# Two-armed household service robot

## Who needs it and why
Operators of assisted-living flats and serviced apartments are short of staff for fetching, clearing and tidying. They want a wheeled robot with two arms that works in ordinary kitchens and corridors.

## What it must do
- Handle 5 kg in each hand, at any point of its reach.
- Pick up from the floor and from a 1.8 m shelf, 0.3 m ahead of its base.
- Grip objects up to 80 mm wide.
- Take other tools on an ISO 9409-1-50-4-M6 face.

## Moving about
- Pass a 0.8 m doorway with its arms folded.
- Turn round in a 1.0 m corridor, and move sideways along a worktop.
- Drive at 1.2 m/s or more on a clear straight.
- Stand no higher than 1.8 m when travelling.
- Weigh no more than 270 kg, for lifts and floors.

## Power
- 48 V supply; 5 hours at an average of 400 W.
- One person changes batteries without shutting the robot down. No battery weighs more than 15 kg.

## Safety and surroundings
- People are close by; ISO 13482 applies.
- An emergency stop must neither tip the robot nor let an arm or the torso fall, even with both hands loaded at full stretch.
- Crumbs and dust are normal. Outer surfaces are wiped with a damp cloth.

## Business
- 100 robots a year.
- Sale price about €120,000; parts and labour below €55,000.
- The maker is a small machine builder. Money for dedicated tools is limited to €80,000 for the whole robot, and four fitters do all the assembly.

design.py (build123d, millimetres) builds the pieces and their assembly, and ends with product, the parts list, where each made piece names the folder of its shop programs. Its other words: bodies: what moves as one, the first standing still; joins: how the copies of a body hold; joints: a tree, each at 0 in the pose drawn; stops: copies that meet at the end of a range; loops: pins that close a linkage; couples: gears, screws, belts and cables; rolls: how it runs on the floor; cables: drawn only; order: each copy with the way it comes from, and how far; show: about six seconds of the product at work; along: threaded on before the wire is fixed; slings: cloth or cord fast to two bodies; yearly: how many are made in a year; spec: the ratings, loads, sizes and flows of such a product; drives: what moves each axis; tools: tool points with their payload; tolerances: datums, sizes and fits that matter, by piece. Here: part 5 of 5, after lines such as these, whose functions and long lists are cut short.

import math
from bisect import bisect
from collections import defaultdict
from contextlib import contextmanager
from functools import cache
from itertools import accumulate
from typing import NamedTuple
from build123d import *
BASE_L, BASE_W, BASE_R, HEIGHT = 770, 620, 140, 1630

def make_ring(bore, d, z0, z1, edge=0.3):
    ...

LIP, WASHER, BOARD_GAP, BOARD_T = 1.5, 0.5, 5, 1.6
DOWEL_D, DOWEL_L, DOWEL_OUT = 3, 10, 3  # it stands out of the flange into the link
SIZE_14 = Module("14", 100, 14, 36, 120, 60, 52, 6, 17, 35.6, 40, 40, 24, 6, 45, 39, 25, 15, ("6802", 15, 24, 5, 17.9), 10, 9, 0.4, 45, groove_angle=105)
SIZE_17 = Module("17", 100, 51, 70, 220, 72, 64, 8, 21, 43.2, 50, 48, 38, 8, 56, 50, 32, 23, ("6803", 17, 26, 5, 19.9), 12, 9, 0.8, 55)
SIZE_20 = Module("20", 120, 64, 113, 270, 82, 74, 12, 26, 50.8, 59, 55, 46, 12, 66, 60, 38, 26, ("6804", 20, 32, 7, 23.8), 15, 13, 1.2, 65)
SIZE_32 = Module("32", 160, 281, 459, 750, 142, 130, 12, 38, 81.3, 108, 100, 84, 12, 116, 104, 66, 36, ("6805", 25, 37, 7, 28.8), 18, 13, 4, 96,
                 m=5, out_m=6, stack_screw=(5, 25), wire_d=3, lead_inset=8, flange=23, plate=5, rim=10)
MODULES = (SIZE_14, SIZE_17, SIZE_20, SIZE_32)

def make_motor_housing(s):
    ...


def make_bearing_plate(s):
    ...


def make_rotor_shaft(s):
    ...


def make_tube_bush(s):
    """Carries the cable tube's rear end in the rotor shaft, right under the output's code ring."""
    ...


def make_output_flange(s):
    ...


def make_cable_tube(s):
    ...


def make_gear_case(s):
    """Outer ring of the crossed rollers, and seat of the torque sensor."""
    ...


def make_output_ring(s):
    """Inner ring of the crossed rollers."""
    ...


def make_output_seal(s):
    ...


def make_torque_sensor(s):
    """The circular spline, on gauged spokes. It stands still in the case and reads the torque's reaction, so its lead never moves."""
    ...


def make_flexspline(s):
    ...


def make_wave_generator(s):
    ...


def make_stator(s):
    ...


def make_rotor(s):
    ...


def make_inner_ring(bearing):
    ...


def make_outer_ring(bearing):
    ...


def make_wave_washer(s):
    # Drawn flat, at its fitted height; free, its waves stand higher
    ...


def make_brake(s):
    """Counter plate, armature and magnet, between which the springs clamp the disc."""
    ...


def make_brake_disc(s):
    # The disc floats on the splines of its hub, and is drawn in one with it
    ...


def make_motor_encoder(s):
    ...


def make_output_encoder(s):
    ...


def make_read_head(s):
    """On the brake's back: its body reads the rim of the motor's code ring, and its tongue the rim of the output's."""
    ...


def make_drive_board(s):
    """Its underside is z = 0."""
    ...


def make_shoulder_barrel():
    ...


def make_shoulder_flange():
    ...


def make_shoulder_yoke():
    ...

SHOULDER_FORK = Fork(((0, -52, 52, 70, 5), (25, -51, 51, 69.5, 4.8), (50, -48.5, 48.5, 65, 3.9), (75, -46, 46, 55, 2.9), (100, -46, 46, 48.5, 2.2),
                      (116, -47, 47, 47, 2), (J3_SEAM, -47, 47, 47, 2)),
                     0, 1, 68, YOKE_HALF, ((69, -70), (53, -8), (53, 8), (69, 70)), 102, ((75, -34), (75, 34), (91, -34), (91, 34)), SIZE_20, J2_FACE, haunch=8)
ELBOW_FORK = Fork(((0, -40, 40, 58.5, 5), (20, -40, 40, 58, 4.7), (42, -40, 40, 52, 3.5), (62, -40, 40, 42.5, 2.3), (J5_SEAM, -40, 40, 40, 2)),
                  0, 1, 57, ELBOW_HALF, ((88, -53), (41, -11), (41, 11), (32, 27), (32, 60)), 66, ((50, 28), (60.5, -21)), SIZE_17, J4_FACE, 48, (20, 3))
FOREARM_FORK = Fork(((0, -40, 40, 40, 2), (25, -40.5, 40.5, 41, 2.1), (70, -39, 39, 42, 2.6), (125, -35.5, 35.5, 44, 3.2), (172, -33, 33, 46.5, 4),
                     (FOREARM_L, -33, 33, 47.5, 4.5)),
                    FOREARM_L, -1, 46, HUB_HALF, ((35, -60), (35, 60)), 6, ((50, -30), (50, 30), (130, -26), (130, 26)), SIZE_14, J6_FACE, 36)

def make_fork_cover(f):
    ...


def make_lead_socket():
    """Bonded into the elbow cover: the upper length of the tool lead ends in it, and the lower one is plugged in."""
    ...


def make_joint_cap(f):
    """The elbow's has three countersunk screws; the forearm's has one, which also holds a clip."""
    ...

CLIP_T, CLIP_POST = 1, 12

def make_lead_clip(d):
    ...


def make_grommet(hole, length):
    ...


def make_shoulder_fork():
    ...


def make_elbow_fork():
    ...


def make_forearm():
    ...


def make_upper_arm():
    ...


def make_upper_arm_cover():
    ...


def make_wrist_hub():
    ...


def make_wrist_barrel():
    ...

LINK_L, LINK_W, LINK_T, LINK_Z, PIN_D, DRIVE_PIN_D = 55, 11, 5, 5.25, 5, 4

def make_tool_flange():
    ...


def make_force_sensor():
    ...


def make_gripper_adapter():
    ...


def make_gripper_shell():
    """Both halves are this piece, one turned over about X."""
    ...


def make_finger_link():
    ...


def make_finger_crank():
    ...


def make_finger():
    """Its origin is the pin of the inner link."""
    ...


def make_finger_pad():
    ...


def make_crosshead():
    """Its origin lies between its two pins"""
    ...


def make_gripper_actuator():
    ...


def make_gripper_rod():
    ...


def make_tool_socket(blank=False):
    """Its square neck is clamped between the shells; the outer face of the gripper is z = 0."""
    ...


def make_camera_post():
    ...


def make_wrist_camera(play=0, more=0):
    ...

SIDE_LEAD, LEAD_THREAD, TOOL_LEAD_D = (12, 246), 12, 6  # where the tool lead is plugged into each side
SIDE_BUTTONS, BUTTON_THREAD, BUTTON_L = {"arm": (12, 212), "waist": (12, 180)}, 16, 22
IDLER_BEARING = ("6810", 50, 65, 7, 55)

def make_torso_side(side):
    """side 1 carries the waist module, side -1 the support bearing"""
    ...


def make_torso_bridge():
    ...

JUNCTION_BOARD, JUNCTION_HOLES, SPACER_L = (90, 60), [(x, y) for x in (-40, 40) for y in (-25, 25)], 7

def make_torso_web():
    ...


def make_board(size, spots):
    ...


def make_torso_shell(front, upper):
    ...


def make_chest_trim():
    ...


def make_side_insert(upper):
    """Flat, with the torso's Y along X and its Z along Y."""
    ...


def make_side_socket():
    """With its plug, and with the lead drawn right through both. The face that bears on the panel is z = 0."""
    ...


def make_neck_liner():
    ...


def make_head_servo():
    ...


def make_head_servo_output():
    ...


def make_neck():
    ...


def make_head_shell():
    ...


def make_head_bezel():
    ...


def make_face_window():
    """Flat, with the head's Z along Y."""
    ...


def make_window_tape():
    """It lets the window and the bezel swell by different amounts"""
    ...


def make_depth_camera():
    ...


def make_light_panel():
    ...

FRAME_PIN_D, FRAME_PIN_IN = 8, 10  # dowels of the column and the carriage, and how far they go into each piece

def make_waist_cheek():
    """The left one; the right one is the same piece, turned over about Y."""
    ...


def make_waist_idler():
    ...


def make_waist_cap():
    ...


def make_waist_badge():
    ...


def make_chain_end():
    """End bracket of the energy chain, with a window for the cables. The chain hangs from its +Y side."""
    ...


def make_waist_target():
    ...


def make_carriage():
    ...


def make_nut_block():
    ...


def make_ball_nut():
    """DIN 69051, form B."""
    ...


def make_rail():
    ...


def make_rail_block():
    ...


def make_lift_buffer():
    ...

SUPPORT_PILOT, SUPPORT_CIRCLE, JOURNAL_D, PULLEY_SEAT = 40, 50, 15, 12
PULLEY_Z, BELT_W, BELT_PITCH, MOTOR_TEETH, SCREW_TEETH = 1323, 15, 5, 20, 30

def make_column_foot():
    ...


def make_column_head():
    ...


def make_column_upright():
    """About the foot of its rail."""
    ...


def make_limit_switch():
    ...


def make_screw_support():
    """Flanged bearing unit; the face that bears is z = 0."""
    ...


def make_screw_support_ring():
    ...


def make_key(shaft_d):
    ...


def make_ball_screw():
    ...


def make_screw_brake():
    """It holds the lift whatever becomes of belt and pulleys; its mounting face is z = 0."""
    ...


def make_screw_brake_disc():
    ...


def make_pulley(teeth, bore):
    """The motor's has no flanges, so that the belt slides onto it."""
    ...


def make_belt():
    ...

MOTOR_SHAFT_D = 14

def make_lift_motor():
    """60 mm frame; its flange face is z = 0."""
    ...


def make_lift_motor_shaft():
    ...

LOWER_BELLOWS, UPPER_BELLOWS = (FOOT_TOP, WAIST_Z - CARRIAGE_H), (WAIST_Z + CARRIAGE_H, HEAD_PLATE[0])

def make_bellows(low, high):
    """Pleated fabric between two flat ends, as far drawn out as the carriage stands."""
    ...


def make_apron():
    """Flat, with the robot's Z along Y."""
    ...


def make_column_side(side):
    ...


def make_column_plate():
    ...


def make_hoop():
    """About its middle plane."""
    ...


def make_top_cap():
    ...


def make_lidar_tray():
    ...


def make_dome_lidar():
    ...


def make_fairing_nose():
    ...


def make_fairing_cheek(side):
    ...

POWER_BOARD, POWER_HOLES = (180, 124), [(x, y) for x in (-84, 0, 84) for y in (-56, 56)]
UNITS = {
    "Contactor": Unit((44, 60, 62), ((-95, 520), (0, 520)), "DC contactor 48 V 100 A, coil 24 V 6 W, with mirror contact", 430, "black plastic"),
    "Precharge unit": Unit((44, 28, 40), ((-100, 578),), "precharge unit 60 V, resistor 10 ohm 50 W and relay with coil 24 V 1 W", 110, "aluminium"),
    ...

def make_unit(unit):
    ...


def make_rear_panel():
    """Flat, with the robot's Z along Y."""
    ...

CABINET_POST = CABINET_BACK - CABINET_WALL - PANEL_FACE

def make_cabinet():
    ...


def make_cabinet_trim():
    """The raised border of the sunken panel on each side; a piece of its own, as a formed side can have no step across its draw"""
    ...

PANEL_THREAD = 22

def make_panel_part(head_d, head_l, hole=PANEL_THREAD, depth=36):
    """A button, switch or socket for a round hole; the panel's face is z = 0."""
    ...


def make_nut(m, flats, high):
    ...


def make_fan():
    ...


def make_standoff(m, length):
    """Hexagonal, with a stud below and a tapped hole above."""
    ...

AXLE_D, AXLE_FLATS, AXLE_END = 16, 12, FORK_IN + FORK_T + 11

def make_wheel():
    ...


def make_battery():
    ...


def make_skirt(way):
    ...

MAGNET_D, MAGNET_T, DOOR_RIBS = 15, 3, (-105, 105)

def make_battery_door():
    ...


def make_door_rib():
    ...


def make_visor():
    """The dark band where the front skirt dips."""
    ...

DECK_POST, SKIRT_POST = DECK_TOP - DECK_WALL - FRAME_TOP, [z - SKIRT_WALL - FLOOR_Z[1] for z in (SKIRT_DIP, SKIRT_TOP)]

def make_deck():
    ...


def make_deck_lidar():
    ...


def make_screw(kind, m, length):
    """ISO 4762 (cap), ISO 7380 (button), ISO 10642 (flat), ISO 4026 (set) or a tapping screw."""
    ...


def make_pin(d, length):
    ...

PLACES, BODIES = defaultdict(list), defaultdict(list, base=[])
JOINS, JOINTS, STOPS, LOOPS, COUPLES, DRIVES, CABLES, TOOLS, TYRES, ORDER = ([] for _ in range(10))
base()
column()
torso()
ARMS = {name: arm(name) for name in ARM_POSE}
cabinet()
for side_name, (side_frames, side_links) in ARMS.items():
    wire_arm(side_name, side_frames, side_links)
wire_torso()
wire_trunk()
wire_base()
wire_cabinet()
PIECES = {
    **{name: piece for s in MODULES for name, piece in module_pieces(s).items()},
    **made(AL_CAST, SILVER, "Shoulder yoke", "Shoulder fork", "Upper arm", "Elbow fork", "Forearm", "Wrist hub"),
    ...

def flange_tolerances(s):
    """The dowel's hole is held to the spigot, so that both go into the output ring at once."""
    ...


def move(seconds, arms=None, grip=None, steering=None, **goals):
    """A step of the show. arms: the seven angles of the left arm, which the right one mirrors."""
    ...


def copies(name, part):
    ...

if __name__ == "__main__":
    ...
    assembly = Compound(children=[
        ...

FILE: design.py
        *copies("Wheel", make_wheel()),  # Wheel
        *copies("Axle nut", make_nut(AXLE_D, 24, 8)),  # Axle nut
        *copies("Skirt post 182", make_standoff(5, SKIRT_POST[1])),  # Skirt post 182
        *copies("Skirt post 162", make_standoff(5, SKIRT_POST[0])),  # Skirt post 162
        *copies("Front skirt", make_skirt(-1)),  # Front skirt
        *copies("Visor", make_visor()),  # Visor
        *copies("Rear skirt", make_skirt(1)),  # Rear skirt
        *copies("Battery", make_battery()),  # Battery
        *copies("Battery door", make_battery_door()),  # Battery door
        *copies("Door rib", make_door_rib()),  # Door rib
        *copies("Door magnet", make_pin(MAGNET_D, MAGNET_T)),  # Door magnet
        *copies("Deck lidar", make_deck_lidar()),  # Deck lidar
        *copies("Ball screw", make_ball_screw()),  # Ball screw
        *copies("Ball nut", make_ball_nut()),  # Ball nut
        *copies("Nut block", make_nut_block()),  # Nut block
        *copies("Lift motor", make_lift_motor()),  # Lift motor
        *copies("Lift motor shaft", make_lift_motor_shaft()),  # Lift motor shaft
        *copies("Key 14", make_key(MOTOR_SHAFT_D)),  # Key 14
        *copies("Motor pulley", make_pulley(MOTOR_TEETH, MOTOR_SHAFT_D)),  # Motor pulley
        *copies("Column head", make_column_head()),  # Column head
        *copies("Grommet 12x12", make_grommet(12, 12)),  # Grommet 12x12
        *copies("Screw support", make_screw_support()),  # Screw support
        *copies("Screw support ring", make_screw_support_ring()),  # Screw support ring
        *copies("Motor nut", make_nut(5, 8, 4.7)),  # Motor nut
        *copies("Hoop", make_hoop()),  # Hoop
        *copies("Column upright", make_column_upright()),  # Column upright
        *copies("Frame dowel", make_pin(FRAME_PIN_D, 2 * FRAME_PIN_IN)),  # Frame dowel
        *copies("Rail", make_rail()),  # Rail
        *copies("Rail block", make_rail_block()),  # Rail block
        *copies("Lift buffer", make_lift_buffer()),  # Lift buffer
        *copies("Limit switch", make_limit_switch()),  # Limit switch
        *copies("Height switch", make_limit_switch()),  # Height switch
        *copies("Column foot", make_column_foot()),  # Column foot
        *copies("Grommet 44x20", make_grommet(44, 20)),  # Grommet 44x20
        *copies("Key 12", make_key(PULLEY_SEAT)),  # Key 12
        *copies("Screw brake", make_screw_brake()),  # Screw brake
        *copies("Screw brake disc", make_screw_brake_disc()),  # Screw brake disc
        *copies("Screw pulley", make_pulley(SCREW_TEETH, PULLEY_SEAT)),  # Screw pulley
        *copies("Lift belt", make_belt()),  # Lift belt
        *copies("Carriage", make_carriage()),  # Carriage
        *copies("Waist switch", make_limit_switch()),  # Waist switch
        *copies("Grommet 34x22", make_grommet(34, 22)),  # Grommet 34x22
        *copies("Chain end", make_chain_end()),  # Chain end
        *copies("Lower bellows", make_bellows(*LOWER_BELLOWS)),  # Lower bellows
        *copies("Upper bellows", make_bellows(*UPPER_BELLOWS)),  # Upper bellows
        *copies("Top cap", make_top_cap()),  # Top cap
        *copies("Lidar tray", make_lidar_tray()),  # Lidar tray
        *copies("Dome lidar", make_dome_lidar()),  # Dome lidar
        *copies("Apron", make_apron()),  # Apron
        *copies("Left column side", make_column_side(1)),  # Left column side
        *copies("Right column side", make_column_side(-1)),  # Right column side
        *copies("Column plate", make_column_plate()),  # Column plate
        *copies("Deck post", make_standoff(5, DECK_POST)),  # Deck post
        *copies("Deck", make_deck()),  # Deck
        *copies("Left fairing cheek", make_fairing_cheek(1)),  # Left fairing cheek
        *copies("Right fairing cheek", make_fairing_cheek(-1)),  # Right fairing cheek
        *copies("Fairing nose", make_fairing_nose()),  # Fairing nose
        *copies("Torso bridge", make_torso_bridge()),  # Torso bridge
        *copies("Head servo", make_head_servo()),  # Head servo
        *copies("Head servo output", make_head_servo_output()),  # Head servo output
        *copies("Neck", make_neck()),  # Neck
        *copies("Head bezel", make_head_bezel()),  # Head bezel
        *copies("Depth camera", make_depth_camera()),  # Depth camera
        *copies("Light panel", make_light_panel()),  # Light panel
        *copies("Window tape", make_window_tape()),  # Window tape
        *copies("Face window", make_face_window()),  # Face window
        *copies("Rotor shaft 32", make_rotor_shaft(SIZE_32)),  # Rotor shaft 32
        *copies("Tube bush 32", make_tube_bush(SIZE_32)),  # Tube bush 32
        *copies("Rotor 32", make_rotor(SIZE_32)),  # Rotor 32
        *copies("Bearing 6805 inner ring", make_inner_ring(SIZE_32.bearing)),  # Bearing 6805 inner ring
        *copies("Bearing 6805 outer ring", make_outer_ring(SIZE_32.bearing)),  # Bearing 6805 outer ring
        *copies("Output flange 32", make_output_flange(SIZE_32)),  # Output flange 32
        *copies("Cable tube 32", make_cable_tube(SIZE_32)),  # Cable tube 32
        *copies("Flange dowel", make_pin(DOWEL_D, DOWEL_L)),  # Flange dowel
        *copies("Motor housing 32", make_motor_housing(SIZE_32)),  # Motor housing 32
        *copies("Stator 32", make_stator(SIZE_32)),  # Stator 32
        *copies("Wave washer 32", make_wave_washer(SIZE_32)),  # Wave washer 32
        *copies("Bearing plate 32", make_bearing_plate(SIZE_32)),  # Bearing plate 32
        *copies("Wave generator 32", make_wave_generator(SIZE_32)),  # Wave generator 32
        *copies("Flexspline 32", make_flexspline(SIZE_32)),  # Flexspline 32
        *copies("Torque sensor 32", make_torque_sensor(SIZE_32)),  # Torque sensor 32
        *copies("Output ring 32", make_output_ring(SIZE_32)),  # Output ring 32
        *copies("Gear case 32", make_gear_case(SIZE_32)),  # Gear case 32
        *copies("Output seal 32", make_output_seal(SIZE_32)),  # Output seal 32
        *copies("Brake disc 32", make_brake_disc(SIZE_32)),  # Brake disc 32
        *copies("Brake 32", make_brake(SIZE_32)),  # Brake 32
        *copies("Motor encoder 32", make_motor_encoder(SIZE_32)),  # Motor encoder 32
        *copies("Output encoder 32", make_output_encoder(SIZE_32)),  # Output encoder 32
        *copies("Read head 32", make_read_head(SIZE_32)),  # Read head 32
        *copies("Board spacer", make_ring(2.7, 5, 0, BOARD_GAP, edge=0)),  # Board spacer
        *copies("Drive board 96", make_drive_board(SIZE_32)),  # Drive board 96
        *copies("Left torso side", make_torso_side(1)),  # Left torso side
        *copies("Shoulder barrel", make_shoulder_barrel()),  # Shoulder barrel
        *copies("Right torso side", make_torso_side(-1)),  # Right torso side
        *copies("Torso web", make_torso_web()),  # Torso web
        *copies("Spacer", make_ring(3.2, 6, 0, SPACER_L, edge=0)),  # Spacer
        *copies("Junction board", make_board(JUNCTION_BOARD, JUNCTION_HOLES)),  # Junction board
        *copies("Bearing 6810 inner ring", make_inner_ring(IDLER_BEARING)),  # Bearing 6810 inner ring
        *copies("Bearing 6810 outer ring", make_outer_ring(IDLER_BEARING)),  # Bearing 6810 outer ring
        *copies("Waist idler", make_waist_idler()),  # Waist idler
        *copies("Chest shell", make_torso_shell(front=True, upper=True)),  # Chest shell
        *copies("Belly shell", make_torso_shell(front=True, upper=False)),  # Belly shell
        *copies("Upper back shell", make_torso_shell(front=False, upper=True)),  # Upper back shell
        *copies("Lower back shell", make_torso_shell(front=False, upper=False)),  # Lower back shell
        *copies("Chest trim", make_chest_trim()),  # Chest trim
        *copies("Waist target", make_waist_target()),  # Waist target
        *copies("Upper side insert", make_side_insert(upper=True)),  # Upper side insert
        *copies("Lower side insert", make_side_insert(upper=False)),  # Lower side insert
        *copies("Side socket", make_side_socket()),  # Side socket
        *copies("Socket nut", make_nut(LEAD_THREAD, 15, 3)),  # Socket nut
        *copies("Side button", make_panel_part(18, 1.5, BUTTON_THREAD, BUTTON_L)),  # Side button
        *copies("Button nut", make_nut(BUTTON_THREAD, 19, 3)),  # Button nut
        *copies("Neck liner", make_neck_liner()),  # Neck liner
        *copies("Head shell", make_head_shell()),  # Head shell
        *copies("Waist cheek", make_waist_cheek()),  # Waist cheek
        *copies("Waist cap", make_waist_cap()),  # Waist cap
        *copies("Waist badge", make_waist_badge()),  # Waist badge
        *copies("Rotor shaft 20", make_rotor_shaft(SIZE_20)),  # Rotor shaft 20
        *copies("Tube bush 20", make_tube_bush(SIZE_20)),  # Tube bush 20
        *copies("Rotor 20", make_rotor(SIZE_20)),  # Rotor 20
        *copies("Bearing 6804 inner ring", make_inner_ring(SIZE_20.bearing)),  # Bearing 6804 inner ring
        *copies("Bearing 6804 outer ring", make_outer_ring(SIZE_20.bearing)),  # Bearing 6804 outer ring
        *copies("Output flange 20", make_output_flange(SIZE_20)),  # Output flange 20
        *copies("Cable tube 20", make_cable_tube(SIZE_20)),  # Cable tube 20
        *copies("Motor housing 20", make_motor_housing(SIZE_20)),  # Motor housing 20
        *copies("Stator 20", make_stator(SIZE_20)),  # Stator 20
        *copies("Wave washer 20", make_wave_washer(SIZE_20)),  # Wave washer 20
        *copies("Bearing plate 20", make_bearing_plate(SIZE_20)),  # Bearing plate 20
        *copies("Wave generator 20", make_wave_generator(SIZE_20)),  # Wave generator 20
        *copies("Flexspline 20", make_flexspline(SIZE_20)),  # Flexspline 20
        *copies("Torque sensor 20", make_torque_sensor(SIZE_20)),  # Torque sensor 20
        *copies("Output ring 20", make_output_ring(SIZE_20)),  # Output ring 20
        *copies("Gear case 20", make_gear_case(SIZE_20)),  # Gear case 20
        *copies("Output seal 20", make_output_seal(SIZE_20)),  # Output seal 20
        *copies("Brake disc 20", make_brake_disc(SIZE_20)),  # Brake disc 20
        *copies("Brake 20", make_brake(SIZE_20)),  # Brake 20
        *copies("Motor encoder 20", make_motor_encoder(SIZE_20)),  # Motor encoder 20
        *copies("Output encoder 20", make_output_encoder(SIZE_20)),  # Output encoder 20
        *copies("Read head 20", make_read_head(SIZE_20)),  # Read head 20
        *copies("Drive board 65", make_drive_board(SIZE_20)),  # Drive board 65
        *copies("Rotor shaft 17", make_rotor_shaft(SIZE_17)),  # Rotor shaft 17
        *copies("Tube bush 17", make_tube_bush(SIZE_17)),  # Tube bush 17
        *copies("Rotor 17", make_rotor(SIZE_17)),  # Rotor 17
        *copies("Bearing 6803 inner ring", make_inner_ring(SIZE_17.bearing)),  # Bearing 6803 inner ring
        *copies("Bearing 6803 outer ring", make_outer_ring(SIZE_17.bearing)),  # Bearing 6803 outer ring
        *copies("Output flange 17", make_output_flange(SIZE_17)),  # Output flange 17
        *copies("Cable tube 17", make_cable_tube(SIZE_17)),  # Cable tube 17
        *copies("Motor housing 17", make_motor_housing(SIZE_17)),  # Motor housing 17
        *copies("Stator 17", make_stator(SIZE_17)),  # Stator 17
        *copies("Wave washer 17", make_wave_washer(SIZE_17)),  # Wave washer 17
        *copies("Bearing plate 17", make_bearing_plate(SIZE_17)),  # Bearing plate 17
        *copies("Wave generator 17", make_wave_generator(SIZE_17)),  # Wave generator 17
        *copies("Flexspline 17", make_flexspline(SIZE_17)),  # Flexspline 17
        *copies("Torque sensor 17", make_torque_sensor(SIZE_17)),  # Torque sensor 17
        *copies("Output ring 17", make_output_ring(SIZE_17)),  # Output ring 17
        *copies("Gear case 17", make_gear_case(SIZE_17)),  # Gear case 17
        *copies("Output seal 17", make_output_seal(SIZE_17)),  # Output seal 17
        *copies("Brake disc 17", make_brake_disc(SIZE_17)),  # Brake disc 17
        *copies("Brake 17", make_brake(SIZE_17)),  # Brake 17
        *copies("Motor encoder 17", make_motor_encoder(SIZE_17)),  # Motor encoder 17
        *copies("Output encoder 17", make_output_encoder(SIZE_17)),  # Output encoder 17
        *copies("Read head 17", make_read_head(SIZE_17)),  # Read head 17
        *copies("Drive board 55", make_drive_board(SIZE_17)),  # Drive board 55
        *copies("Rotor shaft 14", make_rotor_shaft(SIZE_14)),  # Rotor shaft 14
        *copies("Tube bush 14", make_tube_bush(SIZE_14)),  # Tube bush 14
        *copies("Rotor 14", make_rotor(SIZE_14)),  # Rotor 14
        *copies("Bearing 6802 inner ring", make_inner_ring(SIZE_14.bearing)),  # Bearing 6802 inner ring
        *copies("Bearing 6802 outer ring", make_outer_ring(SIZE_14.bearing)),  # Bearing 6802 outer ring
        *copies("Output flange 14", make_output_flange(SIZE_14)),  # Output flange 14
        *copies("Cable tube 14", make_cable_tube(SIZE_14)),  # Cable tube 14
        *copies("Motor housing 14", make_motor_housing(SIZE_14)),  # Motor housing 14
        *copies("Stator 14", make_stator(SIZE_14)),  # Stator 14
        *copies("Wave washer 14", make_wave_washer(SIZE_14)),  # Wave washer 14
        *copies("Bearing plate 14", make_bearing_plate(SIZE_14)),  # Bearing plate 14
        *copies("Wave generator 14", make_wave_generator(SIZE_14)),  # Wave generator 14
        *copies("Flexspline 14", make_flexspline(SIZE_14)),  # Flexspline 14
        *copies("Torque sensor 14", make_torque_sensor(SIZE_14)),  # Torque sensor 14
        *copies("Output ring 14", make_output_ring(SIZE_14)),  # Output ring 14
        *copies("Gear case 14", make_gear_case(SIZE_14)),  # Gear case 14
        *copies("Output seal 14", make_output_seal(SIZE_14)),  # Output seal 14
        *copies("Brake disc 14", make_brake_disc(SIZE_14)),  # Brake disc 14
        *copies("Brake 14", make_brake(SIZE_14)),  # Brake 14
        *copies("Motor encoder 14", make_motor_encoder(SIZE_14)),  # Motor encoder 14
        *copies("Output encoder 14", make_output_encoder(SIZE_14)),  # Output encoder 14
        *copies("Read head 14", make_read_head(SIZE_14)),  # Read head 14
        *copies("Drive board 45", make_drive_board(SIZE_14)),  # Drive board 45
        *copies("Wrist barrel", make_wrist_barrel()),  # Wrist barrel
        *copies("Tool flange", make_tool_flange()),  # Tool flange
        *copies("Grommet 12x8", make_grommet(12, 8)),  # Grommet 12x8
        *copies("Tool dowel", make_pin(6, 10)),  # Tool dowel
        *copies("Wrist hub", make_wrist_hub()),  # Wrist hub
        *copies("Elbow fork", make_elbow_fork()),  # Elbow fork
        *copies("Forearm", make_forearm()),  # Forearm
        *copies("Shoulder fork", make_shoulder_fork()),  # Shoulder fork
        *copies("Grommet 24x8", make_grommet(24, 8)),  # Grommet 24x8
        *copies("Upper arm", make_upper_arm()),  # Upper arm
        *copies("Shoulder yoke", make_shoulder_yoke()),  # Shoulder yoke
        *copies("Shoulder flange", make_shoulder_flange()),  # Shoulder flange
        *copies("Upper arm cover", make_upper_arm_cover()),  # Upper arm cover
        *copies("Clip post", make_ring(3.2, 6, 0, CLIP_POST, edge=0)),  # Clip post
        *copies("Shoulder cover", make_fork_cover(SHOULDER_FORK)),  # Shoulder cover
        *copies("Elbow cover", make_fork_cover(ELBOW_FORK)),  # Elbow cover
        *copies("Lead socket", make_lead_socket()),  # Lead socket
        *copies("Elbow cap", make_joint_cap(ELBOW_FORK)),  # Elbow cap
        *copies("Forearm cover", make_fork_cover(FOREARM_FORK)),  # Forearm cover
        *copies("Forearm cap", make_joint_cap(FOREARM_FORK)),  # Forearm cap
        *copies("Lead clip 6", make_lead_clip(TOOL_LEAD_D)),  # Lead clip 6
        *copies("Gripper actuator", make_gripper_actuator()),  # Gripper actuator
        *copies("Gripper rod", make_gripper_rod()),  # Gripper rod
        *copies("Crosshead", make_crosshead()),  # Crosshead
        *copies("Drive pin", make_pin(DRIVE_PIN_D, 20)),  # Drive pin
        *copies("Finger", make_finger()),  # Finger
        *copies("Finger pad", make_finger_pad()),  # Finger pad
        *copies("Finger crank", make_finger_crank()),  # Finger crank
        *copies("Pivot pin", make_pin(PIN_D, 36)),  # Pivot pin
        *copies("Finger pin", make_pin(PIN_D, 20)),  # Finger pin
        *copies("Finger link", make_finger_link()),  # Finger link
        *copies("Gripper shell", make_gripper_shell()),  # Gripper shell
        *copies("Blanking plug", make_tool_socket(blank=True)),  # Blanking plug
        *copies("Tool socket", make_tool_socket()),  # Tool socket
        *copies("Grommet 6x12", make_grommet(6, 12)),  # Grommet 6x12
        *copies("Gripper adapter", make_gripper_adapter()),  # Gripper adapter
        *copies("Camera post", make_camera_post()),  # Camera post
        *copies("Wrist camera", make_wrist_camera()),  # Wrist camera
        *copies("Force sensor", make_force_sensor()),  # Force sensor
        *copies("Rear panel", make_rear_panel()),  # Rear panel
        *copies("Grommet 44x4", make_grommet(44, 4)),  # Grommet 44x4
        *copies("Contactor", make_unit(UNITS["Contactor"])),  # Contactor
        *copies("Precharge unit", make_unit(UNITS["Precharge unit"])),  # Precharge unit
        *copies("Fuse block", make_unit(UNITS["Fuse block"])),  # Fuse block
        *copies("Safety relay", make_unit(UNITS["Safety relay"])),  # Safety relay
        *copies("Converter 24 V", make_unit(UNITS["Converter 24 V"])),  # Converter 24 V
        *copies("Converter 12 V", make_unit(UNITS["Converter 12 V"])),  # Converter 12 V
        *copies("Lift drive", make_unit(UNITS["Lift drive"])),  # Lift drive
        *copies("Computer", make_unit(UNITS["Computer"])),  # Computer
        *copies("Braking resistor", make_unit(UNITS["Braking resistor"])),  # Braking resistor
        *copies("Power board", make_board(POWER_BOARD, POWER_HOLES)),  # Power board
        *copies("Cabinet post", make_standoff(4, CABINET_POST)),  # Cabinet post
        *copies("Cabinet", make_cabinet()),  # Cabinet
        *copies("Cabinet trim", make_cabinet_trim()),  # Cabinet trim
        *copies("Stop button", make_panel_part(40, 28)),  # Stop button
        *copies("Panel nut", make_nut(PANEL_THREAD, 26, 4)),  # Panel nut
        *copies("Main switch", make_panel_part(26, 4)),  # Main switch
        *copies("Release button", make_panel_part(28, 6)),  # Release button
        *copies("Charge socket", make_panel_part(30, 9)),  # Charge socket
        *copies("Fan", make_fan()),  # Fan
        *copies("Button screw M3x12", make_screw("button", 3, 12)),  # Button screw M3x12
        *copies("Button screw M3x6", make_screw("button", 3, 6)),  # Button screw M3x6
        *copies("Button screw M3x8", make_screw("button", 3, 8)),  # Button screw M3x8
        *copies("Button screw M4x12", make_screw("button", 4, 12)),  # Button screw M4x12
        *copies("Button screw M4x8", make_screw("button", 4, 8)),  # Button screw M4x8
        *copies("Button screw M5x12", make_screw("button", 5, 12)),  # Button screw M5x12
        *copies("Cap screw M10x30", make_screw("cap", 10, 30)),  # Cap screw M10x30
        *copies("Cap screw M2.5x16", make_screw("cap", 2.5, 16)),  # Cap screw M2.5x16
        *copies("Cap screw M2.5x20", make_screw("cap", 2.5, 20)),  # Cap screw M2.5x20
        *copies("Cap screw M2.5x25", make_screw("cap", 2.5, 25)),  # Cap screw M2.5x25
        *copies("Cap screw M3x10", make_screw("cap", 3, 10)),  # Cap screw M3x10
        *copies("Cap screw M3x12", make_screw("cap", 3, 12)),  # Cap screw M3x12
        *copies("Cap screw M3x16", make_screw("cap", 3, 16)),  # Cap screw M3x16
        *copies("Cap screw M3x25", make_screw("cap", 3, 25)),  # Cap screw M3x25
        *copies("Cap screw M3x8", make_screw("cap", 3, 8)),  # Cap screw M3x8
        *copies("Cap screw M4x12", make_screw("cap", 4, 12)),  # Cap screw M4x12
        *copies("Cap screw M4x16", make_screw("cap", 4, 16)),  # Cap screw M4x16
        *copies("Cap screw M4x6", make_screw("cap", 4, 6)),  # Cap screw M4x6
        *copies("Cap screw M5x10", make_screw("cap", 5, 10)),  # Cap screw M5x10
        *copies("Cap screw M5x12", make_screw("cap", 5, 12)),  # Cap screw M5x12
        *copies("Cap screw M5x16", make_screw("cap", 5, 16)),  # Cap screw M5x16
        *copies("Cap screw M5x20", make_screw("cap", 5, 20)),  # Cap screw M5x20
        *copies("Cap screw M5x25", make_screw("cap", 5, 25)),  # Cap screw M5x25
        *copies("Cap screw M5x55", make_screw("cap", 5, 55)),  # Cap screw M5x55
        *copies("Cap screw M6x16", make_screw("cap", 6, 16)),  # Cap screw M6x16
        *copies("Cap screw M6x20", make_screw("cap", 6, 20)),  # Cap screw M6x20
        *copies("Cap screw M6x25", make_screw("cap", 6, 25)),  # Cap screw M6x25
        *copies("Cap screw M6x50", make_screw("cap", 6, 50)),  # Cap screw M6x50
        *copies("Cap screw M8x20", make_screw("cap", 8, 20)),  # Cap screw M8x20
        *copies("Cap screw M8x25", make_screw("cap", 8, 25)),  # Cap screw M8x25
        *copies("Cap screw M8x30", make_screw("cap", 8, 30)),  # Cap screw M8x30
        *copies("Flat screw M3x8", make_screw("flat", 3, 8)),  # Flat screw M3x8
        *copies("Flat screw M4x12", make_screw("flat", 4, 12)),  # Flat screw M4x12
        *copies("Set screw M4x6", make_screw("set", 4, 6)),  # Set screw M4x6
        *copies("Tapping screw 2.9x9.5", make_screw("tapping", 2.9, 9.5)),  # Tapping screw 2.9x9.5
    ])

product = {
    "name": "Wheeled dual-arm service robot",
    "yearly": 100,
    "pieces": PIECES,
    "bodies": dict(BODIES),
    "joins": JOINS,
    "joints": JOINTS,
    "stops": STOPS,
    "loops": LOOPS,
    "couples": COUPLES,
    "rolls": {"along": [0, -1, 0], "wheels": TYRES},
    "slings": [["Lower bellows-1", "base", "carriage"], ["Upper bellows-1", "base", "carriage"]],
    "drives": DRIVES,
    "tools": TOOLS,
    # Battery, 48 V, held to 80 A by the controller: each pack's plus goes from the blind-mate socket to the pack switch, whose precharge and ideal diode for each
    # let no current flow from one pack into the other; it opens a diode only to charge that pack. 16 mm2 go on to the two contactors in series and back from the power board.
    # Both management boards and the pack switch send charge, current, temperature and a warning before any cut-off on a CAN bus of their own to the computer.
    # The first contactor closes without load, the precharge unit fills the capacitors through 10 ohm, and then the second closes.
    # Motors, 48 V 80 A: contactors, screw terminals of the power board, and a fuse and an XT60 plug each for the arms (30 A, 2.5 mm2), the waist (25 A, 2.5 mm2),
    # the lift drive (20 A, 2.5 mm2) and the front and rear wheels (25 A, 4 mm2). Beyond J3 an arm's bus is 1 mm2, behind an in-line fuse of 15 A.
    # Brakes, 48 V, fused 5 A (arms and waist), 3 A (wheels) and 2 A (lift): brake coils and the drives' controllers, but no bridge.
    # Release, 48 V from the main switch: the wheels, each arm and the waist have a brake rail of their own, fed through diodes from the contactors or from a hold-to-run button.
    # The button on the cabinet frees only the wheels, the upper one under a shoulder only that arm, and the two lower ones, held together, only the waist.
    # A freed drive shorts its windings, so that it gives way slowly; all others, and always the lift, stay braked.
    # Ahead of the contactors, the fuse block feeds the charge socket (30 A, 2.5 mm2) and the main switch (15 A), behind which lie both converters and the release buttons.
    # Control, 24 V 10 A: safety relay with both scanners and the height and waist switches, fan; and through fuses on the power board the light panel (2 A) and the wheels' encoders (2 A).
    # Small drives, 24 V 5 A: through a contact of the safety relay, a fuse and the trunk to both gripper actuators and both head servos.
    # Computer, 12 V 15 A: computer, dome lidar, and the three cameras, each over its own coaxial cable with GMSL2 video.
    # CAN FD: each arm, each tool, waist, head, wheels, lift and battery have a bus without a branch, terminated in the computer and at its far end.
    # Arm and waist motors, brakes, read heads and torque sensors: the drive board of each module. Its data, stop line and brake rail come from the junction board.
    # Force sensors: the end of each arm's bus. Gripper actuators and wrist cameras: the screened tool leads (24 V, CAN and a coaxial cable).
    # Head servos and light panel: two leads from the junction board.
    # Lift motor with its brake and encoder, screw brake with its encoder, limit switches and braking resistor: the lift drive. It shuts both brakes if the encoders disagree.
    # Steering actuators and hub motors: the drives in each actuator, on a wheel feed, the wheels' data cable and a safety harness; 7 mm from its slip ring to the hub.
    # Inputs of the safety relay: stop button, bumper, deck lidar, rear scanner, both height switches, the safety encoders of all four hubs and steering actuators,
    # and the waist switch, by way of the trunk's data cable and the power board. While the waist switch is off, the wheels stay braked.
    # It allows 1.5 m/s only straight ahead or back and while a height switch is on, else 0.3 m/s, and 0.1 m/s sideways and in turns. It picks the scanners' fields from speed and direction.
    # At a stop it cuts the small drives at once and opens the stop line, on which every drive ramps down by itself. After 0.3 s it drops both contactors
    # and every STO, and the brakes close by their springs (stop category 1).
    "cables": CABLES,
    "order": ORDER,
    "tolerances": {f"Output flange {s.name}": flange_tolerances(s) for s in MODULES},
    "show": [move(1.3, (45, -57, -39, -108, -13, 77, 36), grip=35, roll=450, lift=0, waist=5, head_pitch=10),
             move(1.6, (11, -55, -22, -110, -25, 82, 23), lift=-200, waist=45, head_pitch=20),
             move(0.8, grip=3),
             move(1.9, (21, -61, -19, -86, -51, 82, 36), lift=90, waist=4, head_pitch=-12),
             move(0.8, steering=90, head_yaw=35)],
    "spec": {"grams": 230000, "size": [None, None, HEIGHT], "volts": 48, "watts": 400, "run_hours": 5},
}
